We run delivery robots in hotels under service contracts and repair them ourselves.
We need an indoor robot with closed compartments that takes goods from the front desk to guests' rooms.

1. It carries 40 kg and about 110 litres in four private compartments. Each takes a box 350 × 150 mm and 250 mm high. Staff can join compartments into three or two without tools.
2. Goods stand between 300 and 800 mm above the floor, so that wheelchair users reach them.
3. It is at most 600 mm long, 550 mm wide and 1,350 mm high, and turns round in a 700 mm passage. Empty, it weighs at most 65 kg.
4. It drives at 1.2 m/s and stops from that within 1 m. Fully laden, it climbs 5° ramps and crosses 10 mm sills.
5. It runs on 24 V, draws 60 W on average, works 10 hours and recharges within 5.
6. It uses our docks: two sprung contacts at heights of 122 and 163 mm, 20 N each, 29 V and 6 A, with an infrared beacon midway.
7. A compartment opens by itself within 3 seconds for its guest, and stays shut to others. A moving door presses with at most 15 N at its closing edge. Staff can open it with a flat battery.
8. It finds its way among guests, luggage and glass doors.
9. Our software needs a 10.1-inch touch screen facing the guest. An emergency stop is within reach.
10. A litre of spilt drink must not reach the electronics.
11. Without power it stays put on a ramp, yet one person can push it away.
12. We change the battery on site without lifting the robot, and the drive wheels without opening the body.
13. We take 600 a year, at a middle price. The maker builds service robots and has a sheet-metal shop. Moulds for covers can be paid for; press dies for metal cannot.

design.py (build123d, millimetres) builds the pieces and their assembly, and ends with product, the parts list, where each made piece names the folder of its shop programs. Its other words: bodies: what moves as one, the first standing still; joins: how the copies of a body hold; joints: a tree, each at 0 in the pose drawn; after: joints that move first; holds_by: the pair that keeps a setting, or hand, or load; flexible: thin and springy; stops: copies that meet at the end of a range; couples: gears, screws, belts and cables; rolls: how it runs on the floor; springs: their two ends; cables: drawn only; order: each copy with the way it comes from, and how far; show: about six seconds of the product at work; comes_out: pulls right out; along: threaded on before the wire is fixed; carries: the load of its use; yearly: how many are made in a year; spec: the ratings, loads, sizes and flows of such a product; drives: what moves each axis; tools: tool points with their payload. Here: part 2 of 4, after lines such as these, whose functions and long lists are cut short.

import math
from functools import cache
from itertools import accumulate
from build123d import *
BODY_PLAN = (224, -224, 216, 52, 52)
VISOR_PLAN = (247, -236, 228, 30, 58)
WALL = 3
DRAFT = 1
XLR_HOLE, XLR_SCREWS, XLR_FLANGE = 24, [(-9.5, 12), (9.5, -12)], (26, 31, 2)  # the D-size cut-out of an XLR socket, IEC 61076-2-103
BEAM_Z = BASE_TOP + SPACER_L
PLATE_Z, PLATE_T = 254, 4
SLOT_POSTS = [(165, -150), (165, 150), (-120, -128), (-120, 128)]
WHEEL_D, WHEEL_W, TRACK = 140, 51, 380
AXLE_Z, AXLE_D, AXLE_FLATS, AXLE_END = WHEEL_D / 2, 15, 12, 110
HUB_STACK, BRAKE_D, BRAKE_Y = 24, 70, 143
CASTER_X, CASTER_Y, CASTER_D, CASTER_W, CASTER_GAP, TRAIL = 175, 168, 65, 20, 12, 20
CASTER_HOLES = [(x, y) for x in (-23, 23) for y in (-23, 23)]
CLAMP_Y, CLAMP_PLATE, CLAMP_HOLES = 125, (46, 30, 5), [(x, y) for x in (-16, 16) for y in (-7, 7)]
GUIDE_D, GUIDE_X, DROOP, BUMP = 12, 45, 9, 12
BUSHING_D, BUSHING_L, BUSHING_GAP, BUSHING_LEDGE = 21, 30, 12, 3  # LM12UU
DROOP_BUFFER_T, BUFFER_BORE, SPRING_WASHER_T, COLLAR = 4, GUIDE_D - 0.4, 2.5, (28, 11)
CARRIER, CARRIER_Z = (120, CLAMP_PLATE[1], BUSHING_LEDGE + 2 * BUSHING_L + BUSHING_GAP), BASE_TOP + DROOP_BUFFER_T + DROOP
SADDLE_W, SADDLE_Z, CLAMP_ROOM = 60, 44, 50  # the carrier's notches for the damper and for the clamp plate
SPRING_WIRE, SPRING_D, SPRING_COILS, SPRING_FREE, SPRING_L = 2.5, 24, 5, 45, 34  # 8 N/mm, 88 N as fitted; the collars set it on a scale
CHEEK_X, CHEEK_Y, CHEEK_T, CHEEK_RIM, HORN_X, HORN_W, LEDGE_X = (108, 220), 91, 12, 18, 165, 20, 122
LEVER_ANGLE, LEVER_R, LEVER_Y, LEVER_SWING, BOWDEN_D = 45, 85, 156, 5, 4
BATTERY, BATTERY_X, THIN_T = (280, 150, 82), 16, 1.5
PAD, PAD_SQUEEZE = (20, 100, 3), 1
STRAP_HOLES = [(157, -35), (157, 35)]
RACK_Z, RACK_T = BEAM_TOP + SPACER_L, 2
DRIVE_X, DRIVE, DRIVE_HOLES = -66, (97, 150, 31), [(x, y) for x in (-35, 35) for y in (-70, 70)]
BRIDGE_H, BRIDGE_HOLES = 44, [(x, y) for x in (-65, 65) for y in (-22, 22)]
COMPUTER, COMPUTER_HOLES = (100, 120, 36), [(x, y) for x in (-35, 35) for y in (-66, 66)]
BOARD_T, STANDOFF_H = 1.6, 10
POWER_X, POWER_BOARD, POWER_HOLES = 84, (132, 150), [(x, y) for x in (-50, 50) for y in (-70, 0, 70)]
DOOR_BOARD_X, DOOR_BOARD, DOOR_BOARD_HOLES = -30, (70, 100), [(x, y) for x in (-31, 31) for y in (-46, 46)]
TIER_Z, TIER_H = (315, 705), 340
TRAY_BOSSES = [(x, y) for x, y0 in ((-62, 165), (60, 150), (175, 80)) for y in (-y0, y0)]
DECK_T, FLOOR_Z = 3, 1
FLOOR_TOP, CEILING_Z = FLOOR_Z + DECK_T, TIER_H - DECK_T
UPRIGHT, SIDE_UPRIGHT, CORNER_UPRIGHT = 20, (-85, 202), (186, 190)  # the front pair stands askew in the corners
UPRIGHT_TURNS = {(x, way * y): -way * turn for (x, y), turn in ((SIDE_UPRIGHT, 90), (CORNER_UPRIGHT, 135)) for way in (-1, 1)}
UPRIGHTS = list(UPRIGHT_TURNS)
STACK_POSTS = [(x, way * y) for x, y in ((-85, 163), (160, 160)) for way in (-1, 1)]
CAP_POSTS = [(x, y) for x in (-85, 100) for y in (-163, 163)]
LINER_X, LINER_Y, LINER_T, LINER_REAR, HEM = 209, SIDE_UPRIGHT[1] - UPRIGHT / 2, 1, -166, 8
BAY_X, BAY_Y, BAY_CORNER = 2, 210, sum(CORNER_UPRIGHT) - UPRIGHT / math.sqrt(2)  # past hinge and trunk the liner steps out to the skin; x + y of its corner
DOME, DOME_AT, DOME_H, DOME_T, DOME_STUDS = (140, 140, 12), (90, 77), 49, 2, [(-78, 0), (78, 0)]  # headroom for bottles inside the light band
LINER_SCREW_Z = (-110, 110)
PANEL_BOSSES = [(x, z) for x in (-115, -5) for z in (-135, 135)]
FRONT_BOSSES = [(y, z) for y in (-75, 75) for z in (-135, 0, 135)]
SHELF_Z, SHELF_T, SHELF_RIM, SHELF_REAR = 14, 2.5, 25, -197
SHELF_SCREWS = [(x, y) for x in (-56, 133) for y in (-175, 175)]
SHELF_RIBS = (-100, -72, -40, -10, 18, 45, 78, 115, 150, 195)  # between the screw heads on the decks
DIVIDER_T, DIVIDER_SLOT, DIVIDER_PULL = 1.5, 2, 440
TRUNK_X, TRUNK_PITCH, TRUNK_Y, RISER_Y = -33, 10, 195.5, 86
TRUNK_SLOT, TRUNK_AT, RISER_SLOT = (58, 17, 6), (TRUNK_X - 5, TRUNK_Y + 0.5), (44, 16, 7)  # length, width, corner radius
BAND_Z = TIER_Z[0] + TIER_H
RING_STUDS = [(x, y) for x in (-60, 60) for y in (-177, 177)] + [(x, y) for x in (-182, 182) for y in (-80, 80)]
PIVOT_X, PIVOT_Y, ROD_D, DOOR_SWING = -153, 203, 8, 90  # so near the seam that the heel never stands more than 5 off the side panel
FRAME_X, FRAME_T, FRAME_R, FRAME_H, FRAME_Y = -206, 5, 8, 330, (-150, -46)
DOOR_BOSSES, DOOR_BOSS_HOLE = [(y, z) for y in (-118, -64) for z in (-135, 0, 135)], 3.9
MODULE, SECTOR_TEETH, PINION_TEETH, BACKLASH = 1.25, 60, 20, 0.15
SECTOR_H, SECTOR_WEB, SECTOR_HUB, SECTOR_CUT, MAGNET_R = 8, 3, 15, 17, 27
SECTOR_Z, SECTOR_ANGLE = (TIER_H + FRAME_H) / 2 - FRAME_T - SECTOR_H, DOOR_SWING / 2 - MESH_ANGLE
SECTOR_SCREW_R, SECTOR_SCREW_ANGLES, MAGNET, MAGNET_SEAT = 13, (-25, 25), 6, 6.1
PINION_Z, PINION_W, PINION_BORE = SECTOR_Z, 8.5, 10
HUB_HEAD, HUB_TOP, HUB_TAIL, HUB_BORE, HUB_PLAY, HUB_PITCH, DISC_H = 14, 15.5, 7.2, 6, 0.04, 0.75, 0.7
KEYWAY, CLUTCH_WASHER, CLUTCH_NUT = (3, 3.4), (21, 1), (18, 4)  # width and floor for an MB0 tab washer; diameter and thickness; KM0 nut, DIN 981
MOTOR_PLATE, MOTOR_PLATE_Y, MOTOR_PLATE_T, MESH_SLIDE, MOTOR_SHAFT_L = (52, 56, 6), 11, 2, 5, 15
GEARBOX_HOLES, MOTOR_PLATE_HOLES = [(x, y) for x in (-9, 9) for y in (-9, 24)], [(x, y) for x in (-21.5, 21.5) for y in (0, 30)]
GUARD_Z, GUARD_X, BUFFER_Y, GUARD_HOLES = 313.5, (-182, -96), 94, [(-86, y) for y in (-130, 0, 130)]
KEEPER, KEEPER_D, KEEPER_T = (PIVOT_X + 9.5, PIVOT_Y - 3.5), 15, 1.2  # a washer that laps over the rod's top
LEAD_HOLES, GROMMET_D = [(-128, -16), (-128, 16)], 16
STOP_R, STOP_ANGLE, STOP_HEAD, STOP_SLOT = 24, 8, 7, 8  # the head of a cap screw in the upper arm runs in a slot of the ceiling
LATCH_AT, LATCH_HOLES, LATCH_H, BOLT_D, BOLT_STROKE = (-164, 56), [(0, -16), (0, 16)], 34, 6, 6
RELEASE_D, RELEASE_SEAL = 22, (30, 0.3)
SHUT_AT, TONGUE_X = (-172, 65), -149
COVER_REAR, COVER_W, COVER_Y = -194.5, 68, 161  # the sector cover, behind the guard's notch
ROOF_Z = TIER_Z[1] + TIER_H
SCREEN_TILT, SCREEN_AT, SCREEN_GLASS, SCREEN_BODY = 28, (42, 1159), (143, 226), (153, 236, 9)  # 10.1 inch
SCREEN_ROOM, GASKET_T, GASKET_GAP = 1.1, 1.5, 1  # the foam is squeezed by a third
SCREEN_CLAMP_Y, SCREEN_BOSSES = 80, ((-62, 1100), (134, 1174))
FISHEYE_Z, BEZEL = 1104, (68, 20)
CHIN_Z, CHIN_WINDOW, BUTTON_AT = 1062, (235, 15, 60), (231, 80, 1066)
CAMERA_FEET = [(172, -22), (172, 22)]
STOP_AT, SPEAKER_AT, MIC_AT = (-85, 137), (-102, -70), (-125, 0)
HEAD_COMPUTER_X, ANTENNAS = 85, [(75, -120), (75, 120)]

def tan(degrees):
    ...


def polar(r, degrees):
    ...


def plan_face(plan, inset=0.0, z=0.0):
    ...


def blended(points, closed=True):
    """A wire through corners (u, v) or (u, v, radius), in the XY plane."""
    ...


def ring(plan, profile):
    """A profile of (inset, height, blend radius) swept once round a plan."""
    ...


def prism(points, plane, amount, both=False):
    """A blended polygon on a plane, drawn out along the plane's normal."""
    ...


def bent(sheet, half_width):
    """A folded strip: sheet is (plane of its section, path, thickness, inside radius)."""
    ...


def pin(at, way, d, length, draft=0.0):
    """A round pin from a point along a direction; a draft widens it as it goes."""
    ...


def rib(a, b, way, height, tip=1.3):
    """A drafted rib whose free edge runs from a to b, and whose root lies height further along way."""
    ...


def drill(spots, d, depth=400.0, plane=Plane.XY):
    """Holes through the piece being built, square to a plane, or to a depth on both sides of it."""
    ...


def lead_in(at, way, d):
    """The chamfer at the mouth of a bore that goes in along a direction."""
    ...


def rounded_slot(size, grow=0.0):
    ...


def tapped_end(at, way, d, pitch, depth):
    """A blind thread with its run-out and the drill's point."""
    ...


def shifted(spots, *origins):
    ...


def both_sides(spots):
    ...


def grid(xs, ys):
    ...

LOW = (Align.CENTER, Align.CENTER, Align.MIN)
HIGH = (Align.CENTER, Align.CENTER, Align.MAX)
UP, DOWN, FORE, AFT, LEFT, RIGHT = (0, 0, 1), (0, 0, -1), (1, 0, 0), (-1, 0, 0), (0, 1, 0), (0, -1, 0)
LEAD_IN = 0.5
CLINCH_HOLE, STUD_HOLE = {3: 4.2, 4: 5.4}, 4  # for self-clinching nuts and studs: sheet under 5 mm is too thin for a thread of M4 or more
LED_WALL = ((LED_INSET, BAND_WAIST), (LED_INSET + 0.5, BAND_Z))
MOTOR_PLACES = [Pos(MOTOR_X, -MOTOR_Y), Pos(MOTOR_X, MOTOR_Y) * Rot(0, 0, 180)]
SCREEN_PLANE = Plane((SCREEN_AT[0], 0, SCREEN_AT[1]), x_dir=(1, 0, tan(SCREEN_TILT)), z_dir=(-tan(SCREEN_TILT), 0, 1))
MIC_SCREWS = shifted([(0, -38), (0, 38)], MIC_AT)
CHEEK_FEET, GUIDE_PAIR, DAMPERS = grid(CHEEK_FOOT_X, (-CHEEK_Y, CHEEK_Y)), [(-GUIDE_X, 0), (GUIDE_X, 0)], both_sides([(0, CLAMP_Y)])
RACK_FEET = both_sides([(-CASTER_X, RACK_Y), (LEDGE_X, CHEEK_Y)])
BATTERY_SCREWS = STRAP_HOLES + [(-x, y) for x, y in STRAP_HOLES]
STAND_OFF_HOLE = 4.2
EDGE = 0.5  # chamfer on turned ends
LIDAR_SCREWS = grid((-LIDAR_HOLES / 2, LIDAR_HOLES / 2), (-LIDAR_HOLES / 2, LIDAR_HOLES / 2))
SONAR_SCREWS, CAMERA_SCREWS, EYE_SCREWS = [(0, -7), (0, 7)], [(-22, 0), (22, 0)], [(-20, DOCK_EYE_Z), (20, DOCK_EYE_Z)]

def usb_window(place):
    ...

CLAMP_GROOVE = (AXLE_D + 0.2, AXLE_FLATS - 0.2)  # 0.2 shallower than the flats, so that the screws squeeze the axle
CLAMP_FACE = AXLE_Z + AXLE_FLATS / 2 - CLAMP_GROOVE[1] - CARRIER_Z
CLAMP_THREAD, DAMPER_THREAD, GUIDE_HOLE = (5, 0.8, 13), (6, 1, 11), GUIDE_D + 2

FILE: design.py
def make_wheel_carrier():
    """Two towers for the ball bushings, joined by a bridge with the axle's groove under it and the damper on it."""
    _, width, height = CARRIER
    with BuildPart() as carrier:
        Box(*CARRIER, align=LOW)
        Box(CLAMP_ROOM, width, CLAMP_FACE, align=LOW, mode=Mode.SUBTRACT)
        Box(CLAMP_GROOVE[0], width, CLAMP_FACE + CLAMP_GROOVE[1], align=LOW, mode=Mode.SUBTRACT)
        chamfer(carrier.edges().filter_by(Axis.Y).group_by(Axis.Z)[1].sort_by(Axis.X)[1:3], LEAD_IN)
        with Locations((0, 0, SADDLE_Z)):
            Box(SADDLE_W, width, height, align=LOW, mode=Mode.SUBTRACT)
        drill(GUIDE_PAIR, GUIDE_HOLE)
        drill(GUIDE_PAIR, BUSHING_D, height - BUSHING_LEDGE, Plane.XY.offset(height))  # J7
        for x, y in GUIDE_PAIR:
            lead_in((x, y, height), DOWN, BUSHING_D)
        for x, y in CLAMP_HOLES:
            tapped_end((x, y, CLAMP_FACE), UP, *CLAMP_THREAD)
        tapped_end((0, 0, SADDLE_Z), DOWN, *DAMPER_THREAD)
    return carrier.part


def make_clamp_plate():
    with BuildPart() as plate:
        with BuildSketch():
            RectangleRounded(*CLAMP_PLATE[:2], 3)
        extrude(amount=CLAMP_PLATE[2])
        drill(CLAMP_HOLES, 5.5)
    return plate.part


def make_wheel_spring():
    return tube(SPRING_D, SPRING_D - 2 * SPRING_WIRE, SPRING_L)


def tube(outside, bore, length):
    with BuildPart() as piece:
        with BuildSketch():
            Circle(outside / 2)
            Circle(bore / 2, mode=Mode.SUBTRACT)
        extrude(amount=length)
    return piece.part


# ================================================================ battery and electronics mounts
TRAY_END, TRAY_Y = STRAP_HOLES[0][0] + 9, BATTERY[1] / 2 + THIN_T + 1
STRAP_X, STRAP_H = BATTERY[0] / 2 + PAD[2] - PAD_SQUEEZE, BATTERY[2] + PAD[2] - PAD_SQUEEZE
BATTERY_TRAY_SHEET = (Plane.YZ, [(-TRAY_Y, 20), (-TRAY_Y, 0), (TRAY_Y, 0), (TRAY_Y, 20)], THIN_T, THIN_T)
STRAP_SHEET = (Plane.XZ, [(STRAP_X - 28, STRAP_H), (STRAP_X, STRAP_H), (STRAP_X, 0), (TRAY_END, 0)], THIN_T, THIN_T)
BRIDGE_SHEET = (Plane.XZ, [(-74, 0), (-51, 0), (-51, BRIDGE_H - RACK_T), (51, BRIDGE_H - RACK_T), (51, 0), (74, 0)], RACK_T, RACK_T)


def make_battery_tray():
    with BuildPart() as tray:
        add(bent(BATTERY_TRAY_SHEET, TRAY_END))
        drill(BATTERY_SCREWS, 4.5)
    return tray.part


def make_battery_strap():
    """It holds one end of the battery in and down."""
    with BuildPart() as strap:
        add(bent(STRAP_SHEET, PAD[1] / 2 + 2))
        drill(STRAP_HOLES, 4.5)
    return strap.part


def make_battery_pad():
    with BuildPart() as pad:
        with BuildSketch():
            RectangleRounded(*PAD[:2], 4)
        extrude(amount=PAD[2])
    return pad.part


def make_electronics_rack():
    with BuildPart() as rack:
        with BuildSketch():
            with Locations((-15, 0)):
                RectangleRounded(2 * CASTER_X, 160, 8)
            with Locations((LEDGE_X, 0)):
                RectangleRounded(28, 2 * CHEEK_Y + CHEEK_T, 4)
        extrude(amount=RACK_T)
        drill(RACK_FEET, 6.6)
        drill(shifted(DRIVE_HOLES + BRIDGE_HOLES, (DRIVE_X, 0)), CLINCH_HOLE[4])
        drill(shifted(POWER_HOLES, (POWER_X, 0)), STAND_OFF_HOLE)
    return rack.part


def make_computer_bridge():
    with BuildPart() as bridge:
        add(bent(BRIDGE_SHEET, 74))
        drill(BRIDGE_HOLES, 5)
        drill(COMPUTER_HOLES, CLINCH_HOLE[4])
    return bridge.part


def bare_board(size, holes):
    with BuildPart() as board:
        Box(*size, BOARD_T, align=LOW)
        drill(holes, 3.2)
    return board.part


def make_power_board():
    return bare_board(POWER_BOARD, POWER_HOLES)


def make_door_board():
    return bare_board(DOOR_BOARD, DOOR_BOARD_HOLES)


# ================================================================ tier frame and bay
PIVOTS, DOMES = both_sides([(PIVOT_X, PIVOT_Y)]), both_sides([DOME_AT])
MOTOR_STUDS = [tuple((place * Pos(*hole)).position)[:2] for place in MOTOR_PLACES for hole in MOTOR_PLATE_HOLES]
SPEAKER_SCREWS = shifted([(0, -36), (0, 36)], SPEAKER_AT)
CEILING_STUDS = RING_STUDS + MOTOR_STUDS + both_sides([KEEPER, *shifted(LATCH_HOLES, LATCH_AT)])
HEAD_NUTS = CAMERA_FEET + SPEAKER_SCREWS + shifted(COMPUTER_HOLES, (HEAD_COMPUTER_X, 0))
SPIGOT_D, SPIGOT_PLAY = 6, 0.1
UPRIGHT_L, UPRIGHT_CORE, UPRIGHT_THREAD = CEILING_Z - FLOOR_TOP, 4.2, 13
SLOT_WALL = [(10, 3.1), (8.2, 3.1), (8.2, 5.5), (6.6, 5.5), (3.9, 2.8)]  # 20 x 20 profile, slot 6


def deck():
    with BuildPart() as plate:
        with BuildSketch():
            add(plan_face(BODY_PLAN, WALL + 0.5))
            with Locations(TRUNK_AT):
                RectangleRounded(*TRUNK_SLOT, mode=Mode.SUBTRACT)
        extrude(amount=DECK_T)
        drill(UPRIGHTS, 5.5)
    return plate.part


def floor():
    with BuildPart() as plate:
        add(deck())
        drill(SHELF_SCREWS, CLINCH_HOLE[4])
        drill(PIVOTS, SPIGOT_D)
    return plate.part


def make_floor_deck():
    """The lower tier's floor leads the whole body's weight from the uprights to the slot posts."""
    with BuildPart() as plate:
        add(floor())
        drill(SLOT_POSTS, 9)
        drill(TRAY_BOSSES, 4.5)
    return plate.part


def make_middle_deck():
    """The upper tier's floor, closed over the lower doors' drives and board."""
    with BuildPart() as plate:
        add(floor())
        drill(STACK_POSTS, 6.6)
        drill(both_sides([LATCH_AT]), RELEASE_D)
    return plate.part


def stop_slot(way):
    """The arc that a door's stop screw runs in; its far end is the stop."""
    start, end = STOP_ANGLE - 2, STOP_ANGLE + DOOR_SWING - math.degrees((STOP_SLOT - STOP_HEAD) / 2 / STOP_R)
    spots = [(PIVOT_X + u, way * (PIVOT_Y - v)) for u, v in (polar(STOP_R, a) for a in (start, (start + end) / 2, end))]
    with BuildSketch() as slot:
        SlotArc(Edge.make_three_point_arc(*spots), STOP_SLOT)
    return slot.sketch


def ceiling_plate(posts):
    """A tier's ceiling. Its studs lie flush below, where the doors' arms pass."""
    with BuildPart() as ceiling:
        add(deck())
        with BuildSketch():
            with Locations(*[place * Pos(0, 9) for place in MOTOR_PLACES]):
                RectangleRounded(29, 48, 4)
            add([stop_slot(way) for way in (-1, 1)])
        extrude(amount=DECK_T, dir=UP, mode=Mode.SUBTRACT)
        drill(posts + both_sides([LATCH_AT]), 6.6)
        drill(PIVOTS, ROD_D + 0.1)
        drill(LEAD_HOLES, GROMMET_D)
        drill(CEILING_STUDS, STUD_HOLE)
        drill(GUARD_HOLES, CLINCH_HOLE[4])
        drill(shifted(DOOR_BOARD_HOLES, (DOOR_BOARD_X, 0)), STAND_OFF_HOLE)
    return ceiling.part


def make_ceiling_deck():
    with BuildPart() as ceiling:
        add(ceiling_plate(STACK_POSTS))
        with BuildSketch():
            with Locations(*DOMES):
                RectangleRounded(DOME[0] + 1, DOME[1] + 1, DOME[2])
        extrude(amount=DECK_T, mode=Mode.SUBTRACT)
        drill(shifted(DOME_STUDS, *DOMES), STUD_HOLE)
    return ceiling.part


def dome_body(wall):
    """The room in a dome, or with a wall its outside."""
    top = DOME_H - DOME_T + wall
    body = Solid.make_loft([Pos(0, 0, z) * rounded_slot(DOME, wall - z * tan(2)).outer_wire() for z in (0, top)], ruled=True)
    return body.fillet(3 + wall, body.edges().group_by(Axis.Z)[-1])


def make_ceiling_dome():
    with BuildPart() as dome:
        with BuildSketch():
            add(rounded_slot(DOME, 4))
            SlotCenterPoint((0, 0), DOME_STUDS[1], 11)
        extrude(amount=DOME_T, dir=UP)
        add(dome_body(DOME_T))
        add(dome_body(0), mode=Mode.SUBTRACT)
        drill(DOME_STUDS, 4.5)
    return dome.part


def make_roof_deck():
    with BuildPart() as roof:
        add(ceiling_plate(CAP_POSTS))
        drill(HEAD_NUTS, CLINCH_HOLE[4])
    return roof.part


def upright_section():
    side = [(u, -v) for u, v in SLOT_WALL] + SLOT_WALL[::-1] + [(10, 9.2), (9.2, 10)]
    return [point for c, s in ((1, 0), (0, 1), (-1, 0), (0, -1)) for point in [(c * u - s * v, s * u + c * v) for u, v in side]]


def make_upright():
    with BuildPart() as upright:
        add(prism(upright_section(), Plane.XY, UPRIGHT_L))
        drill([(0, 0)], UPRIGHT_CORE)
        add([pin((0, 0, 0), UP, 5, UPRIGHT_THREAD), pin((0, 0, UPRIGHT_L), DOWN, 5, UPRIGHT_THREAD)], mode=Mode.SUBTRACT)
    return upright.part


LINER_WALL = [(BAY_X, -LINER_Y), (BAY_X + BAY_Y - LINER_Y, -BAY_Y), (BAY_CORNER - BAY_Y, -BAY_Y), (LINER_X, LINER_X - BAY_CORNER)]
JAMB_HEM = [(LINER_REAR + HEM, -LINER_Y - 2 * LINER_T), (LINER_REAR + LINER_T, -LINER_Y - 2 * LINER_T), (LINER_REAR + LINER_T, -LINER_Y)]
LINER_SHEET = (Plane.XY, [*JAMB_HEM, *LINER_WALL, (LINER_X, -DIVIDER_SLOT / 2)], LINER_T, LINER_T)
UPRIGHT_PLACES = [Pos(*at) * Rot(0, 0, turn) for at, turn in UPRIGHT_TURNS.items()]  # x points into the bay
LINER_SEATS = [place * Plane.YZ.offset(UPRIGHT / 2 + LINER_T).location for place in UPRIGHT_PLACES[::2]]
LINER_SCREWS = grid((0,), LINER_SCREW_Z)


def make_liner():
    """The bay's right wall and half of its front wall, about the tier's middle height; turned over, it is the left one.
    The jamb is hemmed, flush with the side panel, and 17 from the leaf at the least."""
    with BuildPart() as liner:
        add(bent(LINER_SHEET, TIER_H / 2 - FLOOR_TOP))
        with BuildSketch(Plane.XZ):  # notches for the door frames' arms and the sectors
            with Locations((-200, -200), (-200, 200)):
                RectangleRounded(206, 100, 4)
            with Locations(*grid((TRUNK_AT[0],), (FLOOR_TOP - TIER_H / 2, TIER_H / 2 - FLOOR_TOP))):  # and for the trunk's edge trim
                RectangleRounded(TRUNK_SLOT[0] + 10, 6, 2)
        extrude(amount=200, both=True, mode=Mode.SUBTRACT)
        for seat in LINER_SEATS:
            drill(LINER_SCREWS, 4.5, 3, Plane(seat))
        drill(PANEL_BOSSES, 4, plane=Plane.XZ)
        drill(FRONT_BOSSES, 4, plane=Plane.YZ)
    return liner.part


SHELF_H, SHELF_GAP = SHELF_Z - FLOOR_TOP, LINER_T + 3.2  # a shelf lifts past the screw heads in the liner
DIVIDER_Z, DIVIDER_FIN = (SHELF_Z + SHELF_RIM, GUARD_Z - THIN_T - 1, CEILING_Z - 2), GUARD_X[0] + 10  # foot, top, and the top and front of the fin that stands in the guard
FLAG_X, FLAG_Y = -208, (-9, 15)
DIVIDER_SHEET = (Plane.XY, [(LINER_X + 7, DIVIDER_T / 2), (SHELF_REAR - 1.5, DIVIDER_T / 2), (FLAG_X, FLAG_Y[1]), (FLAG_X, FLAG_Y[0]),
                            (FLAG_X + 4 * DIVIDER_T, FLAG_Y[0]), (FLAG_X + 4 * DIVIDER_T, FLAG_Y[0] + HEM)], DIVIDER_T, DIVIDER_T)


def shelf_plan(inset):
    """The shelf's outline follows the liners; all their bends are of 45 degrees."""
    gap = SHELF_GAP + inset
    slide = gap * tan(22.5)
    side = [(SHELF_REAR + inset, gap - LINER_Y, 7 - inset)]
    side += [(x + u, y + v, 7 - way * inset) for (x, y), (u, v, way) in zip(LINER_WALL, ((slide, gap, -1), (slide, gap, 1), (-slide, gap, 1), (-gap, slide, 1)))]
    return blended(side + [(x, -y, r) for x, y, r in side[::-1]])


def shelf_body(wall, z0, z1):
    """The tray's outside, or with a wall the room in it."""
    return Solid.make_loft([Pos(0, 0, z) * shelf_plan(wall + (z - z0) * tan(-DRAFT if wall else DRAFT)) for z in (z0, z1)], ruled=True)


def make_shelf():
    """A tray that holds 3.7 litres of a spilt drink, or 1.2 on a ramp of 5 degrees: its screw wells rise to the rim. It stands on its ribs, over the screw heads and the door arms."""
    under, top = SHELF_H - SHELF_T, SHELF_H + SHELF_RIM
    with BuildPart() as shelf:
        add(shelf_body(0, under, top))
        add(shelf_body(SHELF_T, SHELF_H, top + 1), mode=Mode.SUBTRACT)
        for way in (-1, 1):  # two horns hold the divider's foot
            add(rib((SHELF_REAR + 1.3, way * (DIVIDER_SLOT / 2 + 0.2), top + 8), (SHELF_REAR + 1.3, way * 14, top + 8), DOWN, 9, 1.6))
        for x, way in grid((SHELF_REAR + 1.5, LINER_X - SHELF_GAP - 9), (-1, 1)):  # two pairs of ribs hold the gap plate's ends
            add(rib((x, way * 1.9, top - 2), (x + 7.5, way * 1.9, top - 2), DOWN, SHELF_RIM - 1))
        for x in SHELF_RIBS:
            reach = (LINER_Y if x < LINER_WALL[1][0] else min(BAY_Y, BAY_CORNER - x)) - SHELF_GAP - 4
            add(rib((x, -reach, 0), (x, reach, 0), UP, under + 1, 1.4))
        for start, end in ((-124, -84), (-42, 42), (84, 124)):  # the doors' tongues pass between these
            add(rib((-174, start, 0), (-174, end, 0), UP, under + 1, 1.4))
        for start, y in both_sides([(-180, 32), (-102, 68), (-180, 105), (-102, 138), (-102, SHELF_SCREWS[-1][1])]):
            add(rib((start, y, 0), (min(LINER_X, BAY_CORNER - abs(y)) - SHELF_GAP - 4, y, 0), UP, under + 1, 1.4))
        for x, y in SHELF_SCREWS:
            add([pin((x, y, 0), UP, 13, under + 1, DRAFT), pin((x, y, top), DOWN, 13, SHELF_RIM + 1, DRAFT)])
            add(pin((x, y, SHELF_T), UP, 8.6, top, DRAFT), mode=Mode.SUBTRACT)
        drill(SHELF_SCREWS, 4.5)
    return shelf.part


def make_gap_plate():
    """It fills the gap between shelf and divider, and lifts out by hand once the divider is out. Its notches let a spill spread over the whole tray."""
    rear, front, top = SHELF_REAR + SHELF_T + 0.5, LINER_X - SHELF_GAP - SHELF_T - 0.5, DIVIDER_Z[0] - 0.5
    with BuildPart() as plate:
        add(prism([(rear, SHELF_Z), (front, SHELF_Z), (front, top), (rear, top)], Plane.XZ, DIVIDER_T / 2, both=True))
        with Locations(*[(x, 0, SHELF_Z) for x in range(-168, 181, 24)]):
            Box(12, 10, 8, mode=Mode.SUBTRACT)
    return plate.part


def make_divider():
    """It parts a tier into two compartments. Its hemmed flag lies behind both leaves, so it slides out only when both doors are open."""
    foot, top, fin = DIVIDER_Z
    with BuildPart() as divider:
        add(bent(DIVIDER_SHEET, TIER_H))
        add(prism([(-220, foot), (220, foot), (220, top), (DIVIDER_FIN, top, 1), (DIVIDER_FIN, fin, 3), (-220, fin)], Plane.XZ, 30, both=True), mode=Mode.INTERSECT)
    return divider.part


# ================================================================ door mechanism
FRAME_SHEET = (Plane.XZ, [(-105, FRAME_H / 2), (FRAME_X, FRAME_H / 2), (FRAME_X, -FRAME_H / 2), (-105, -FRAME_H / 2)], FRAME_T, FRAME_R)
WEB_Y = [y + PIVOT_Y for y in FRAME_Y]
ARM_X = GUARD_X[0] - 3 - PIVOT_X
GOOSENECK = [(-9, -9, 8.9), (32, -9, 6), (32, 14, 8), (14, 32, 8), (-10, 36, 6), (-11, 60, 12), (ARM_X, 84, 6),  # about the pivot, and clear of the pinion
             (ARM_X, 131, 4), (TONGUE_X - PIVOT_X, 131, 4), (TONGUE_X - PIVOT_X, WEB_Y[1], 4), (-55, WEB_Y[1]), (-55, WEB_Y[0]), (-32, WEB_Y[0], 3),  # the tongue that the bolt drops into
             (-30, 26, 8), (-9, 15, 3)]  # clear of the side panel when the door is open
GUARD_SHEET = (Plane.XZ, [(GUARD_X[0], CEILING_Z - 0.5), (GUARD_X[0], GUARD_Z - THIN_T), (GUARD_X[1], GUARD_Z - THIN_T), (GUARD_X[1], CEILING_Z - THIN_T), (GUARD_X[1] + 20, CEILING_Z - THIN_T)], THIN_T, THIN_T)
OPEN_AT, SWITCH_EAR = (PIVOT_X + polar(MAGNET_R, SECTOR_ANGLE + DOOR_SWING)[0], PIVOT_Y - polar(MAGNET_R, SECTOR_ANGLE + DOOR_SWING)[1]), 12
SHUT_EARS, OPEN_EARS = (both_sides([(x, y - SWITCH_EAR)]) for x, y in (SHUT_AT, OPEN_AT))
COVER_SCREWS, COVER_Z, GUARD_SILL = both_sides([(OPEN_AT[0], COVER_Y)]), GUARD_Z - 2 * THIN_T, SECTOR_Z + SECTOR_H - 1
SECTOR_COVER_SHEET = (Plane.XZ, [(COVER_REAR, GUARD_SILL), (COVER_REAR, COVER_Z), (OPEN_AT[0] + 10, COVER_Z)], THIN_T, THIN_T)
SECTOR_SCREWS = [polar(SECTOR_SCREW_R, a) for a in SECTOR_SCREW_ANGLES]
ROD_L = TIER_H - FLOOR_TOP
SET_SCREW_Z, HUB_FLOOR = 12, TIER_H + MOTOR_PLATE_T - MOTOR_SHAFT_L - PINION_Z


def make_door_frame():
    """The right door's frame, about the tier's middle height; turned over, it is the left one."""
    pivot = (PIVOT_X, -PIVOT_Y)
    with BuildPart() as frame:
        add(bent(FRAME_SHEET, 215))
        add(prism(GOOSENECK, Plane((*pivot, 0)), FRAME_H, both=True), mode=Mode.INTERSECT)
        drill([pivot], ROD_D + 2)  # H7 for ISO 3547 bushes
        lead_in((*pivot, -FRAME_H / 2), UP, ROD_D + 2)
        lead_in((*pivot, FRAME_H / 2), DOWN, ROD_D + 2)
        drill(shifted([polar(SECTOR_SCREW_R, SECTOR_ANGLE + a) for a in SECTOR_SCREW_ANGLES], pivot), 3)
        drill(shifted([polar(STOP_R, STOP_ANGLE)], pivot), 4)
        drill([(LATCH_AT[0], -LATCH_AT[1])], BOLT_D + 1.5)
        drill([(SHUT_AT[0], -SHUT_AT[1])], MAGNET_SEAT)
        drill(DOOR_BOSSES, DOOR_BOSS_HOLE, FRAME_T + 1, Plane.YZ.offset(FRAME_X))
    return frame.part


def make_hinge_rod():
    with BuildPart() as rod:
        Cylinder(ROD_D / 2, ROD_L, align=LOW)
        Cylinder((SPIGOT_D - SPIGOT_PLAY) / 2, DECK_T, align=HIGH)
        ends = rod.edges().filter_by(GeomType.CIRCLE).group_by(Axis.Z)
        chamfer(ends[0] + ends[-1], EDGE)
    return rod.part


def teeth(count, numbers):
    """The edges of some involute teeth, 20 degrees, anticlockwise from gap to gap; tooth 0 lies on +x."""
    pitch, step = MODULE * count / 2, 360 / count
    base, root, tip = pitch * math.cos(math.radians(20)), pitch - 1.25 * MODULE, pitch + MODULE
    involute = lambda r: math.degrees(math.sqrt(max(r / base, 1) ** 2 - 1) - math.acos(min(base / r, 1)))
    half = lambda r: step / 4 - math.degrees(BACKLASH / 2 / pitch) + involute(pitch) - involute(r)
    radii = [max(base, root) + (tip - max(base, root)) * k / 5 for k in range(6)]
    edges = []
    for at in (n * step for n in numbers):
        for side in (-1, 1):
            edges.append(Edge.make_line(polar(root, at + side * step / 2), polar(root, at + side * half(root))))
            edges += [Edge.make_line(polar(root, at + side * half(root)), polar(base, at + side * half(base)))] if base > root else []
            edges.append(Edge.make_spline([Vector(*polar(r, at + side * half(r))) for r in radii]))
        edges.append(Edge.make_three_point_arc(*(polar(tip, at + side * half(tip)) for side in (-1, 0, 1))))
    return edges


def make_sector():
    """A quarter of a wheel of 60 teeth: a toothed rim, a hub and a cup under a web. The door's frame shuts a magnet into the cup."""
    root, span = MODULE * (SECTOR_TEETH / 2 - 1.25), SECTOR_CUT * 180 / SECTOR_TEETH
    with BuildPart() as sector:
        with BuildSketch():
            add(Face(Wire([*teeth(SECTOR_TEETH, range(-(SECTOR_CUT // 2), SECTOR_CUT // 2 + 1)), *(Edge.make_line((0, 0), polar(root, a)) for a in (-span, span))])))
            Circle(SECTOR_HUB / 2)
        extrude(amount=SECTOR_H, dir=UP)
        with BuildSketch():
            Circle(root - 2.2)
            Circle(SECTOR_HUB / 2 + 0.1, mode=Mode.SUBTRACT)
            with Locations((MAGNET_R, 0)):
                Circle(5, mode=Mode.SUBTRACT)
        extrude(amount=SECTOR_H - SECTOR_WEB, mode=Mode.SUBTRACT)
        drill([(0, 0)], ROD_D + 2.2)
        drill(SECTOR_SCREWS, 3.4)
        drill(both_sides([polar(STOP_R, SECTOR_ANGLE - STOP_ANGLE)]), 5)  # room for the stop screw's tip, on a right or a left door
        drill([(MAGNET_R, 0)], MAGNET + 0.2, MAGNET + 0.2, Plane.XY.offset(SECTOR_H))
    return sector.part


def make_pinion():
    with BuildPart() as pinion:
        extrude(Face(Wire(teeth(PINION_TEETH, range(PINION_TEETH)))), amount=PINION_W, dir=UP)
        drill([(0, 0)], PINION_BORE)
        lead_in((0, 0, PINION_W), DOWN, PINION_BORE)
    return pinion.part

def make_clutch_hub():
    """The pinion stands on z = 0; the tail under it is threaded M10 x 0.75. The motor's shaft seats in the blind bore, and so sets the pinion's height."""
    width, floor_r = KEYWAY
    with BuildPart() as hub:
        add([pin((0, 0, -HUB_TAIL), UP, PINION_BORE - HUB_PLAY, HUB_TAIL + PINION_W), pin((0, 0, PINION_W), UP, HUB_HEAD, HUB_TOP - PINION_W)])
        chamfer(hub.edges().filter_by(GeomType.CIRCLE).group_by(Axis.Z)[0], EDGE)
        add(turned([(0, HUB_TOP), (HUB_BORE / 2, HUB_TOP), (HUB_BORE / 2, HUB_FLOOR), (0, HUB_FLOOR - 0.3 * HUB_BORE)]), mode=Mode.SUBTRACT)
        lead_in((0, 0, HUB_TOP), DOWN, HUB_BORE)
        add(pin((0, 0, SET_SCREW_Z), FORE, 3, HUB_HEAD), mode=Mode.SUBTRACT)
        with BuildSketch(Plane.YZ.offset(floor_r)):
            SlotCenterPoint((0, -HUB_TAIL), (0, 0), width)
        extrude(amount=width, mode=Mode.SUBTRACT)
    return hub.part


def keyed_ring(outside, t):
    """A washer for the hub's tail, with a tab in its keyway."""
    with BuildPart() as washer:
        with BuildSketch():
            Circle(outside / 2)
            Circle(PINION_BORE / 2 + 0.1, mode=Mode.SUBTRACT)
            with Locations((KEYWAY[1] + 0.1, 0)):
                Rectangle(2, KEYWAY[0] - 0.2, align=(Align.MIN, Align.CENTER))
        extrude(amount=t)
    return washer.part


def make_clutch_washer():
    """The pinion slips on it, so that spring and nut never turn on the hub."""
    return keyed_ring(*CLUTCH_WASHER)


def make_motor_plate():
    slot = STUD_HOLE + 0.5
    with BuildPart() as plate:
        with BuildSketch():
            with Locations((0, MOTOR_PLATE_Y)):
                RectangleRounded(*MOTOR_PLATE)
            with Locations(*shifted(MOTOR_PLATE_HOLES, (0, (STUD_HOLE - slot - MESH_SLIDE) / 2))):  # the slots' ends touch the studs at the centre distance
                SlotOverall(MESH_SLIDE + slot, slot, rotation=90, mode=Mode.SUBTRACT)
        extrude(amount=MOTOR_PLATE_T)
        drill([(0, 0)], 9)
        drill(GEARBOX_HOLES, 3.4)
    return plate.part


def make_gear_guard():
    with BuildPart() as guard:
        add(bent(GUARD_SHEET, LINER_Y - 2))
        with BuildSketch(Plane.YZ.offset(GUARD_X[0])):  # the doors' arms pass over the rear wall; two tabs carry the buffers
            for y, width in ((0, 2 * BUFFER_Y - 20), (-BUFFER_Y - 60, 100), (BUFFER_Y + 60, 100)):
                with Locations((y, GUARD_SILL + 10)):
                    RectangleRounded(width, 20, 2)
            with Locations(*grid((-PIVOT_Y, PIVOT_Y), (SECTOR_Z + 14,))):  # the sectors pass here when the doors are fitted
                RectangleRounded(80, 30, 2)
        extrude(amount=THIN_T, mode=Mode.SUBTRACT)
        with Locations((GUARD_X[1], -195, CEILING_Z), (GUARD_X[1], 195, CEILING_Z)):
            Box(60, 100, 10, mode=Mode.SUBTRACT)
        with Locations((GUARD_X[0], 0, GUARD_Z)):  # the divider's fin stops at the end of this slot
            Box(2 * (DIVIDER_FIN - GUARD_X[0]), DIVIDER_SLOT + 0.4, 60, mode=Mode.SUBTRACT)
        drill(GUARD_HOLES, 5)
        drill(OPEN_EARS, 3.4)
        drill(SHUT_EARS + COVER_SCREWS, CLINCH_HOLE[3])
    return guard.part


def make_sector_cover():
    """It shuts the guard's notch once the door hangs, and stands 2 behind the teeth of the open door's sector.
    It slides under its captive screw to the slot's end, and the head of the end switch's screw clocks it."""
    clock, waist = OPEN_EARS[1][1] - COVER_Y, LINER_Y - 2 - COVER_Y
    side = [(COVER_REAR - 1, -COVER_W / 2, 0), (LINER_REAR - 2, -COVER_W / 2, 3), (LINER_REAR - 2, -waist, 1), (OPEN_AT[0] + 9, -waist, 3)]
    with BuildPart() as cover:
        add(bent(SECTOR_COVER_SHEET, COVER_W))
        add(prism(side + [(x, -y, r) for x, y, r in side[::-1]], Plane.XY, TIER_H), mode=Mode.INTERSECT)
        fillet(cover.edges().filter_by(Axis.X).group_by(Axis.Z)[-1], 3)
        with BuildSketch(Plane.XY.offset(COVER_Z)):
            for y, width in ((0, 3.2), (-clock, 6.2), (clock, 6.2)):
                SlotCenterPoint((OPEN_AT[0] + 10, y), (OPEN_AT[0], y), width)
        extrude(amount=THIN_T, mode=Mode.SUBTRACT)
    return cover.part


# ================================================================ mounts in the head
CHIN_RUN = VISOR_PLAN[0] - BODY_PLAN[0]
CHIN_SLOPE = (CHIN_Z - ROOF_Z) / CHIN_RUN
CHIN_PLANE = Plane((CHIN_WINDOW[0], 0, ROOF_Z + (CHIN_WINDOW[0] - BODY_PLAN[0] + 1) * CHIN_SLOPE), x_dir=LEFT, z_dir=(CHIN_SLOPE, 0, -1))
DEPTH_CAMERA = (60, 17, 12)
CHIN_SEAT = CHIN_PLANE.offset(-DEPTH_CAMERA[2] - WALL - 1)
FISHEYE_PLANE = Plane((VISOR_PLAN[0] - 13, 0, FISHEYE_Z), x_dir=LEFT, z_dir=FORE)
FISHEYE_T, BEZEL_T, SCREEN_CLAMP_T = 8, 4, 2
CAMERA_SHEET = (Plane.XZ, [(160, ROOF_Z), (CHIN_SEAT.origin.X - (CHIN_SEAT.origin.Z - ROOF_Z) / CHIN_SLOPE, ROOF_Z),
                           (FISHEYE_PLANE.origin.X, CHIN_SEAT.origin.Z + (FISHEYE_PLANE.origin.X - CHIN_SEAT.origin.X) * CHIN_SLOPE), (FISHEYE_PLANE.origin.X, FISHEYE_Z + 12)], THIN_T, THIN_T)
SCREEN_BACK = SCREEN_PLANE.offset(-WALL - GASKET_GAP - SCREEN_BODY[2]).origin
SCREEN_CLAMP_SHEET = (Plane.XZ, [(SCREEN_BOSSES[1][0] + 10, SCREEN_BOSSES[1][1]), *[(SCREEN_BACK.X + (z - SCREEN_BACK.Z) / tan(SCREEN_TILT), z) for _, z in SCREEN_BOSSES[::-1]],
                                 (SCREEN_BOSSES[0][0] - 10, SCREEN_BOSSES[0][1])], SCREEN_CLAMP_T, SCREEN_CLAMP_T)


def make_camera_bracket():
    with BuildPart() as bracket:
        add(bent(CAMERA_SHEET, 34))
        drill(CAMERA_FEET, 5, 3, Plane.XY.offset(ROOF_Z))
        drill(CAMERA_SCREWS, 3.4, 2, CHIN_SEAT)
        drill(CAMERA_SCREWS, 3.4, 2, FISHEYE_PLANE)
        add([usb_window(seat.location) for seat in (CHIN_SEAT, FISHEYE_PLANE)], mode=Mode.SUBTRACT)
    return bracket.part


def make_camera_bezel():
    with BuildPart() as bezel:
        with BuildSketch():
            RectangleRounded(*BEZEL, 1.5)
            Circle(6.2, mode=Mode.SUBTRACT)
        extrude(amount=BEZEL_T)
    return bezel.part


def make_screen_gasket():
    with BuildPart() as gasket:
        with BuildSketch():
            RectangleRounded(*SCREEN_BODY[:2], 4)
            RectangleRounded(SCREEN_GLASS[0] + 0.4, SCREEN_GLASS[1] + 0.4, 4, mode=Mode.SUBTRACT)
        extrude(amount=GASKET_T)
    return gasket.part


def make_screen_clamp():
    with BuildPart() as clamp:
        add(bent(SCREEN_CLAMP_SHEET, 12))
        drill([(x, 0) for x, _ in SCREEN_BOSSES], 4.5, 100, Plane.XY.offset(SCREEN_AT[1]))
    return clamp.part


# ================================================================ bought parts
def turned(points, axis=Axis.Z):
    """A body of revolution through (radius, height, blend radius) about z, or about y."""
    with BuildPart() as piece:
        revolve((Plane.XZ if axis == Axis.Z else Plane.XY) * Face(blended(points)), axis)
    return piece.part


def bolt(head, d, length, key):
    """A screw with a hexagon socket: head is its outline from the rim to the middle."""
    top = head[-1][1]
    with BuildPart() as screw:
        add(turned([(0, -length), (0.4 * d, -length), (d / 2, 0.12 * d - length), (d / 2, min(head[0][1], 0)), *head[head[0][1] < 0:], (0, top)]))
        with BuildSketch(Plane.XY.offset(top)):
            RegularPolygon(key / 2, 6, major_radius=False)
        extrude(amount=-0.35 * d, mode=Mode.SUBTRACT)
    return screw.part


def button_screw(d, length):
    head, height, key = {3: (5.7, 1.65, 2), 4: (7.6, 2.2, 2.5), 5: (9.5, 2.75, 3), 6: (10.5, 3.3, 4), 8: (14, 4.4, 5)}[d]
    return bolt([(head / 2, 0), (head / 2, 0.15 * height), (0.42 * head, 0.55 * height), (0.24 * head, height)], d, length, key)


def cap_screw(d, length):
    head, key = {4: (7, 3), 5: (8.5, 4)}[d]
    return bolt([(head / 2, 0), (head / 2, 0.9 * d), (0.45 * head, d)], d, length, key)


def tapping_screw(length):
    return turned([(0, -length), (0.35, -length), (1.75, 2.8 - length), (1.75, 0), (3.3, 0), (3.3, 1.7), (2.25, 2.9), (0, 2.9)])


def nut(bore, flats, height):
    with BuildPart() as piece:
        with BuildSketch():
            RegularPolygon(flats / 2, 6, major_radius=False)
            Circle(bore / 2, mode=Mode.SUBTRACT)
        extrude(amount=height)
    return piece.part


def lock_nut(d):
    """ISO 10511, with its nylon collar."""
    flats, hexagon, height = {3: (5.5, 2.4, 4), 4: (7, 3.2, 5), 6: (10, 5.2, 7)}[d]
    with BuildPart() as piece:
        add([nut(d, flats, hexagon), turned([(d / 2, hexagon), (0.47 * flats, hexagon), (0.4 * flats, height), (d / 2, height)])])
    return piece.part


def clinch_nut(d):
    body, height = {3: (6.3, 1.5), 4: (7.9, 2)}[d]
    return turned([(d / 2, -0.9), (CLINCH_HOLE[d] / 2, -0.9), (CLINCH_HOLE[d] / 2, 0), (body / 2, 0), (body / 2, height), (d / 2, height)])


COLLAR_SEAT = Plane((10, 4, COLLAR[1] / 2), x_dir=FORE, z_dir=LEFT)  # of the screw that draws the slit shut


def clamp_collar():
    outside, height = COLLAR
    with BuildPart() as collar:
        add(tube(outside, GUIDE_D, height))
        with Locations((outside / 2, 0, 0)):
            Box(outside, 1.6, height, align=LOW, mode=Mode.SUBTRACT)
        for way, d, depth in ((LEFT, 7.4, 10), (RIGHT, 4.3, 4), (RIGHT, 4, 16)):
            add(pin(COLLAR_SEAT.origin, way, d, depth), mode=Mode.SUBTRACT)
    return collar.part


DAMPER_L, DAMPER_ROD, DAMPER_STUD = PLATE_Z - CARRIER_Z - SADDLE_Z, 44, 9


def damper_tube():
    return turned([(3.03, DAMPER_ROD), (8, DAMPER_ROD, 1.5), (8, DAMPER_L, 1), (3, DAMPER_L), (3, DAMPER_L - 13), (0, DAMPER_L - 13), (0, DAMPER_L - 30), (3.03, DAMPER_L - 30)])


def damper_rod():
    with BuildPart() as rod:
        add([pin((0, 0, -DAMPER_STUD), UP, 6, DAMPER_L - 45 + DAMPER_STUD), nut(5, 10, 4)])
    return rod.part


def charging_socket():
    """Its latch holds the charger's plug."""
    with BuildPart() as socket:
        add([block(XLR_FLANGE, 3.5), pin((0, 0, 0), DOWN, XLR_HOLE - 0.4, 19), pin((0, 0, 0), DOWN, 12, 25), block((7, 1.2, 6), 0.4, at=(0, 11.5))])
        add(Pos(0, 0, -13) * tube(19.4, 15.8, 15), mode=Mode.SUBTRACT)
        drill([polar(4, a) for a in (0, 180, 270)], 2.5, 12)
        drill(XLR_SCREWS, 3.2)
    return socket.part


CONTROL_L = 28


def release_control():
    """The bush with the ratchet and a switch; both Bowden sheaths end in its back."""
    return turned([(0, -CONTROL_L), (5.5, -CONTROL_L), (5.5, -12), (6, -12), (6, 0), (9, 0), (9, 4, 1.5), (3.05, 4), (3.05, 3 - CONTROL_L), (0, 3 - CONTROL_L)])


def release_knob():
    """The button in its middle frees the ratchet."""
    return turned([(0, 3 - CONTROL_L), (3, 3 - CONTROL_L), (3, 6), (5, 6), (5, 15, 3), (12, 16, 1.5), (12, 21, 1.5), (4.5, 21), (4.5, 22.5, 1), (0, 22.5)])


def clutch_nut():
    with BuildPart() as piece:
        add(tube(CLUTCH_NUT[0], PINION_BORE, CLUTCH_NUT[1]))
        with PolarLocations(CLUTCH_NUT[0] / 2, 4):
            Box(4, 3, 10, mode=Mode.SUBTRACT)
    return piece.part


def tab_washer():
    """One of its nine outer tabs is bent into a slot of the nut."""
    with BuildPart() as washer:
        add(keyed_ring(13.5, CLUTCH_WASHER[1]))
        for k in range(1, 9):
            add(prism([(6, -1.4), (10.5, -1.4), (10.5, 1.4), (6, 1.4)], Plane.XY.rotated((0, 0, 40 * k)), CLUTCH_WASHER[1]))
        add(bent((Plane.XZ, [(6, 0), (7.2, 0), (7.2, -3)], CLUTCH_WASHER[1], 0), 1.4))
    return washer.part


def edge_trim(slot, sheet):
    """A rubber channel round the edge of a slot, whose sheet stands on z = 0."""
    with BuildPart() as trim:
        for grow, z, height in ((2, -1, 1), (0, 0, sheet), (2, sheet, 1)):
            extrude(Pos(0, 0, z) * rounded_slot(slot, grow), amount=height, dir=UP)
        extrude(Pos(0, 0, -1) * rounded_slot(slot, -1), amount=sheet + 2, dir=UP, mode=Mode.SUBTRACT)
    return trim.part


def grommet():
    r = GROMMET_D / 2
    return turned([(5.5, -1.5, 1), (r, -1.5), (r + 1, 0), (r, 0), (r, DECK_T), (r + 2, DECK_T), (r + 1, DECK_T + 1.5), (5.5, DECK_T + 1.5, 1)])


def cable_clip(size, window, height):
    """Its adhesive base lies on z = 0; the cables run along y, at a height."""
    with BuildPart() as clip:
        add(block(size, 2))
        with BuildSketch(Plane.XZ):
            with Locations((0, height)):
                RectangleRounded(*window, 0.45 * window[1])
        extrude(amount=size[1], both=True, mode=Mode.SUBTRACT)
    return clip.part


LUG_T, LUG_OFFSET, LUG_L, WAVE_T = 0.5, 5.6, 8, 0.5


def ring_terminal():
    with BuildPart() as lug:
        add([pin((0, 0, 0), UP, 6, LUG_T), block((LUG_OFFSET, 2.6, LUG_T), 0.3, at=(LUG_OFFSET / 2, 0)), pin((LUG_OFFSET, 0, 0), UP, 3.6, LUG_L)])
        drill([(0, 0)], 3.2)
    return lug.part


KNOB_D, KNOB_Z = 14, LATCH_H + 6


def latch_solenoid():
    """A hood hides the knob from the doors' side and from the vents. In the last millimetre of the bolt's fall the knob presses the lever of a microswitch."""
    with BuildPart() as solenoid:
        add([block((16, 44, 2), 3), block((16, 20, LATCH_H), 1), block((17, 20, 18), 1, LATCH_H - 4, (-0.5, 0))])
        add(block((30, KNOB_D + 3, 20), 0.5, LATCH_H, (7.5, 0)), mode=Mode.SUBTRACT)
        add([block((7, 13, 9), 0.5, KNOB_Z - 9, (11, 0)), block((8, 4, 0.4), 0.5, KNOB_Z - 0.4, (9, 0))])
        drill([(0, 0)], BOLT_D + 0.1)
        drill(LATCH_HOLES, 4.5)
    return solenoid.part


def latch_bolt():
    """A spring holds it down on its circlip. The shutting door lifts it by its bevel; its knob lifts it by hand."""
    tip = (FRAME_H - TIER_H) / 2 - FRAME_T + 0.5
    with BuildPart() as piece:
        add([pin((0, 0, tip), UP, BOLT_D, KNOB_Z - tip), pin((0, 0, LATCH_H), UP, 9, 0.8), pin((0, 0, KNOB_Z), UP, KNOB_D, 2)])
        add(prism([(-4, tip + 6.5), (-4, tip - 1), (3.5, tip - 1)], Plane.XZ, 4, both=True), mode=Mode.SUBTRACT)
    return piece.part


def bush(bore, flange, length):
    """An ISO 3547 flanged bush: the flange stands on z = 0, the body goes down and is 0.04 tight in its seat."""
    r = bore / 2
    return turned([(r + 0.025, 1), (flange / 2, 1), (flange / 2, 0), (r + 1.02, 0), (r + 1.02, 1.4 - length), (r + 0.7, 1 - length), (r + 0.025, 1 - length)])


def block(size, radius, z=0.0, at=(0, 0)):
    """A case with round upright corners."""
    x, y = size[0] / 2, size[1] / 2
    return prism([(-x, -y, radius), (x, -y, radius), (x, y, radius), (-x, y, radius)], Plane((*at, z)), size[2])


def slot_nut():
    """A sprung ball in its back presses on the slot's floor, and keeps it where it is put."""
    with BuildPart() as piece:
        add(prism([(9.2, -2.9), (9.2, 2.9), (8.2, 2.9), (8.2, 5.2), (6.7, 5.2), (5, 3.5), (5, -3.5), (6.7, -5.2), (8.2, -5.2), (8.2, -2.9)], Plane.XY, 6, both=True))
        with Locations((5.3, 0, 4.2)):
            Sphere(1.4)
        drill([(0, 0)], 4, plane=Plane.YZ)
    return piece.part


def hub_stator():
    """Axle, spider and a core of 27 slots; the wheel's axis is y, and +y points out of the robot."""
    end, s = AXLE_END - TRACK / 2, HUB_STACK / 2
    with BuildPart() as stator:
        add(turned([(4, end), (7, end), (7.5, end + 0.5), (7.5, -s - 3), (9, -s - 3), (9, -3), (31, -3), (31, -s), (49.5, -s), (49.5, s), (31, s), (31, 3), (9, 3), (9, s + 1), (7.5, s + 1), (7.5, s + 10), (0, s + 10), (0, end + 6), (4, end + 6)], Axis.Y))
        with Locations((0, end, AXLE_FLATS / 2 + 5), (0, end, -AXLE_FLATS / 2 - 5)):
            Box(20, 2 * (CLAMP_PLATE[1] + 2), 10, mode=Mode.SUBTRACT)
        with BuildSketch(Plane.XZ):
            with PolarLocations(43, 27):
                Rectangle(14, 4)
        extrude(amount=s, both=True, mode=Mode.SUBTRACT)
    return stator.part


def hub_rotor():
    """A splined sleeve on its inner cover carries the brake's disc."""
    w, s = WHEEL_W / 2, HUB_STACK / 2
    return turned([(0, w), (45, w), (57, w - 2.5), (57, 2.5 - w), (45, -w), (13, -w), (13, -w - 7.5), (9, -w - 7.5), (9, -s - 12.3), (14, -s - 12.3), (14, -s - 12), (16, -s - 12), (16, -s - 3), (20, -s - 3), (20, -s - 6),
                   (53, -s - 6), (53, s + 6), (20, s + 6), (20, s + 1), (16, s + 1), (16, s + 10), (14, s + 10), (14, s + 11.5), (0, s + 11.5)], Axis.Y)


LEVER_PLACE = Pos(0, LEVER_Y - TRACK / 2) * Rot(0, -LEVER_ANGLE, 0)  # on the hub; the lever lies along z and pivots about x


def hub_brake():
    """Fast on the axle. Its springs squeeze the disc until its coil or its lever draws the armature back. An arm holds the Bowden sheath."""
    back, face, r = BRAKE_Y - TRACK / 2, -WHEEL_W / 2 - 1, BRAKE_D / 2
    with BuildPart() as brake:
        add(turned([(AXLE_D / 2, back), (r, back, 1.5), (r, face), (15, face), (15, face - 2.3), (r - 3, face - 2.3), (r - 3, face - 5.2), (15, face - 5.2), (15, face - 7.5), (AXLE_D / 2, face - 7.5)], Axis.Y))
        add(LEVER_PLACE * prism([(-10, r - 8), (10, r - 8), (6, LEVER_R + 6, 4), (-6, LEVER_R + 6, 4)], Plane.XZ.offset(LEVER_Y - BRAKE_Y - 3), 3))
        add([LEVER_PLACE * pin((0, 0, LEVER_R), RIGHT, BOWDEN_D + 1, 20), *[LEVER_PLACE * pin((way * (r - 6), 0, 0), (way, 0, 0), 4.1, 8) for way in (-1, 1)]], mode=Mode.SUBTRACT)
    return brake.part


def brake_lever():
    """A yoke on two pins, and its stem."""
    r = BRAKE_D / 2 + 1
    with BuildPart() as lever:
        add(hoop_y(r, r + 3, -3, 3))
        split(bisect_by=Plane.XY.offset(-4))
        add(prism([(-6, r + 1), (6, r + 1), (5, LEVER_R + 5, 4), (-5, LEVER_R + 5, 4)], Plane.XZ, 1.5, both=True))
        add([pin((way * (r - 6.8), 0, 0), (way, 0, 0), 4, 8) for way in (-1, 1)])
    return lever.part


def hub_tyre():
    w, r = WHEEL_W / 2, WHEEL_D / 2
    grooves = [point for y in (-9, 9) for point in ((r, y - 1.2), (r - 1.5, y - 0.8), (r - 1.5, y + 0.8), (r, y + 1.2))]
    return turned([(57, -w), (r, -w, 9), *grooves, (r, w, 9), (57, w)], Axis.Y)


def hoop_y(inner, outer, y0, y1, radius=0):
    return turned([(inner, y0, radius), (outer, y0, radius), (outer, y1, radius), (inner, y1, radius)], Axis.Y)


def caster_plate():
    with BuildPart() as plate:
        add(block((62, 62, 4), 6, BEAM_Z - 4))
        add(turned([(0, BEAM_Z - 20), (7, BEAM_Z - 20), (7, BEAM_Z - 9), (22, BEAM_Z - 9), (24, BEAM_Z - 4), (0, BEAM_Z - 4)]))
        drill(CASTER_HOLES, 6.6)
    return plate.part


def caster_fork():
    with BuildPart() as fork:
        with BuildSketch(Plane.XZ):  # the blade between the wheels, and its thread guard
            Polygon((-16, 70), (TRAIL - 22, CASTER_D / 2), (TRAIL + 22, CASTER_D / 2), (18, 70), align=None)
            with Locations((TRAIL, CASTER_D / 2)):
                Circle(29)
        extrude(amount=CASTER_GAP / 2 - 0.3, both=True)
        add(turned([(0, 67), (18, 67), (22, 72), (22, BEAM_Z - 9.05), (0, BEAM_Z - 9.05)]))
        add(pin((0, 0, BEAM_Z), DOWN, 14.1, 20.5), mode=Mode.SUBTRACT)
        drill([(TRAIL, CASTER_D / 2)], 8.1, plane=Plane.XZ)
    return fork.part


def caster_hubs():
    gap, face = CASTER_GAP / 2, CASTER_GAP / 2 + CASTER_W
    half = [(4, gap), (24, gap), (24, face - 1), (21, face), (0, face)]
    return turned([(r, -y) for r, y in half[::-1]] + half, Axis.Y)


def caster_tyre():
    w = CASTER_W / 2
    return turned([(24, -w), (CASTER_D / 2, -w, 4), (CASTER_D / 2, w, 4), (24, w)], Axis.Y)


def gearmotor():
    with BuildPart() as motor:
        add(block((32, 46, 25), 3, at=(0, 7.5)))
        add([pin((0, 30.5, 12.5), LEFT, 24.4, 31), pin((0, 61.5, 12.5), LEFT, 22, 13)])
        drill([(0, 0)], 6.05, 18)
        drill(GEARBOX_HOLES, 3, 7)
    return motor.part


def gearmotor_shaft():
    with BuildPart() as shaft:
        add(pin((0, 0, -MOTOR_SHAFT_L), UP, 5.98, MOTOR_SHAFT_L + 17.5))
        with Locations((7.5, 0, -MOTOR_SHAFT_L)):
            Box(10, 10, MOTOR_SHAFT_L - 3, align=LOW, mode=Mode.SUBTRACT)
    return shaft.part


def end_switch():
    """A Hall sensor: a magnet in the sector or in the tongue passes over it, and nothing presses it."""
    with BuildPart() as switch:
        add([block((8, 11, 6), 1, at=(0, 1.5)), block((8, 21, 2.5), 1, at=(0, 6.5))])
        drill([(0, SWITCH_EAR)], 3.2)
    return switch.part


def eared_case(size, holes, fins=0, d=4.5):
    """An electronics case on a 3 mm foot with screw ears at both ends."""
    reach = max(y for _, y in holes)
    with BuildPart() as case:
        add([block((size[0], 2 * reach - 12, size[2]), 3), block((size[0], 2 * reach + 10, 3), 3)])
        if fins:
            with Locations((0, 0, size[2])):
                with GridLocations(size[0] / (fins + 2), 0, fins, 1):
                    Box(4, size[1], 10, mode=Mode.SUBTRACT)
        drill(holes, d, 3)
    return case.part


FAN_SCREWS = grid((-16, 16), (-16, 16))  # 40 mm fan


def head_computer():
    with BuildPart() as case:
        add(eared_case(COMPUTER, COMPUTER_HOLES))
        drill(FAN_SCREWS, 3, 9, Plane.XY.offset(COMPUTER[2]))
        drill([(0, 0)], 36, 8, Plane.XY.offset(COMPUTER[2]))
    return case.part


def fan():
    with BuildPart() as piece:
        add(block((40, 40, 10), 3))
        drill([(0, 0)], 37)
        Cylinder(10, 9, align=LOW)
        with Locations((0, 0, 5)):
            with PolarLocations(14, 7):
                Box(10, 8, 1, rotation=(35, 0, 0))
        drill(FAN_SCREWS, 3.4)
    return piece.part


SENSOR_THREAD = 7.2


def module(size, screws, *barrels):
    """A sensor's case with M3 threads from z = 0, and its barrels (x, diameter, from, to)."""
    with BuildPart() as piece:
        add(block(size, 2))
        for x, d, start, end in barrels:
            add(pin((x, 0, start), UP, d, end - start))
        drill(screws, 3, SENSOR_THREAD)
    return piece.part


def depth_camera():
    with BuildPart() as camera:
        add(module(DEPTH_CAMERA, CAMERA_SCREWS))
        drill([(-20, 0), (-4, 0), (20, 0)], 7, 1, Plane.XY.offset(DEPTH_CAMERA[2]))
    return camera.part


def lidar():
    with BuildPart() as piece:
        add(turned([(0, 0), (38, 0), (38, 20, 2), (33, 20), (32, 45, 4), (0, 45)]))
        drill(LIDAR_SCREWS, 3, 7)
    return piece.part


def screen():
    with BuildPart() as piece:
        add([block((*SCREEN_GLASS, WALL + GASKET_GAP), 4, -WALL - GASKET_GAP), block(SCREEN_BODY, 4, -WALL - GASKET_GAP - SCREEN_BODY[2])])
    return piece.part


def speaker():
    with BuildPart() as piece:
        add(eared_case((36, 60, 40), shifted(SPEAKER_SCREWS, (-SPEAKER_AT[0], -SPEAKER_AT[1]))))
        with Locations((0, 0, 40)):
            Cone(6, 15, 4, align=HIGH, mode=Mode.SUBTRACT)
    return piece.part


def microphones():
    with BuildPart() as piece:
        add([block((16, 90, 2), 2, -2), block((10, 64, 12), 2)])
        drill(shifted(MIC_SCREWS, (-MIC_AT[0], 0)), 4)
    return piece.part


def rocker_switch():
    with BuildPart() as piece:
        Box(21, 15, 2, align=LOW)
        Box(19, 12.7, 11, align=HIGH)
        Box(7.8, 4.8, 17, align=HIGH)
        add(prism([(-8.3, 2), (8.3, 2), (8.3, 5), (-8.3, 3)], Plane.XZ, 5, both=True))
        add(prism([(-10.1, -2.1), (-9.5, -8), (9.5, -8), (10.1, -2.1)], Plane.XZ, 3, both=True))  # its catches
    return piece.part


def push_button():
    return turned([(0, -20), (5, -20), (5, -12), (6, -12), (6, 0), (9, 0), (9, 4, 1.5), (6, 4), (6, 7, 1.5), (0, 7)])


LED_Z = (BAND_Z + 6, BAND_Z + 16)


def light_strip():
    (top_inset, top), (foot_inset, foot) = LED_WALL
    wall = [(foot_inset + (top_inset - foot_inset) * (z - foot) / (top - foot), z) for z in LED_Z]
    with BuildPart() as strip:
        add(ring(BODY_PLAN, wall + [(inset - 1.5, z) for inset, z in wall[::-1]]))
        with Locations((TRUNK_X + 7, 190, BAND_Z)):
            Box(72, 30, 60, mode=Mode.SUBTRACT)
    return strip.part


# ================================================================ where each copy goes, and in which order
# Machine screws go in with medium thread locker, but for those on the charging terminals and those that touch plastics.
# Those that touch plastics come with a dry nylon patch, DIN 267-28.
PLACES, BODIES, JOINS = {}, {"frame": []}, []
TURN, CENTRE = Rot(0, 0, 180), [(0, 0)]
SIDES = (("right", TURN, -1), ("left", Pos(), 1))


def fit(piece, *places, body=None):
    """Adds copies of a piece to the product, and gives their names."""
    known = PLACES.setdefault(piece, [])
    names = [f"{piece}-{len(known) + k + 1}" for k in range(len(places))]
    known += places
    if body:
        BODIES.setdefault(body, []).extend(names)
    return names


def join(copies, other, how):
    JOINS.extend([copy, other[0], how] for copy in copies)
    return copies


def on(spots, z=0.0, place=Pos()):
    return [place * Pos(u, v, z) for u, v in spots]


def under(spots, z=0.0, place=Pos()):
    return [spot * Rot(180, 0, 0) for spot in on(spots, z, place)]


def way_of(place, way=UP):
    return [round(v, 4) + 0.0 for v in (place * Pos(*way)).position - place.position]


def put(copies, way=UP, travel=60):
    return {"put": copies, "from": list(way), "travel": travel}


def drive_in(screw, places, body=None, travel=30):
    """A step that puts screws in along their own axis."""
    return put(fit(screw, *places, body=body), way_of(places[0]), travel)


def group(name, steps, way=UP, travel=100):
    return [{"group": name, "steps": steps}, put([f"@{name}"], way, travel)]


def first(copies):
    return {"put": copies}
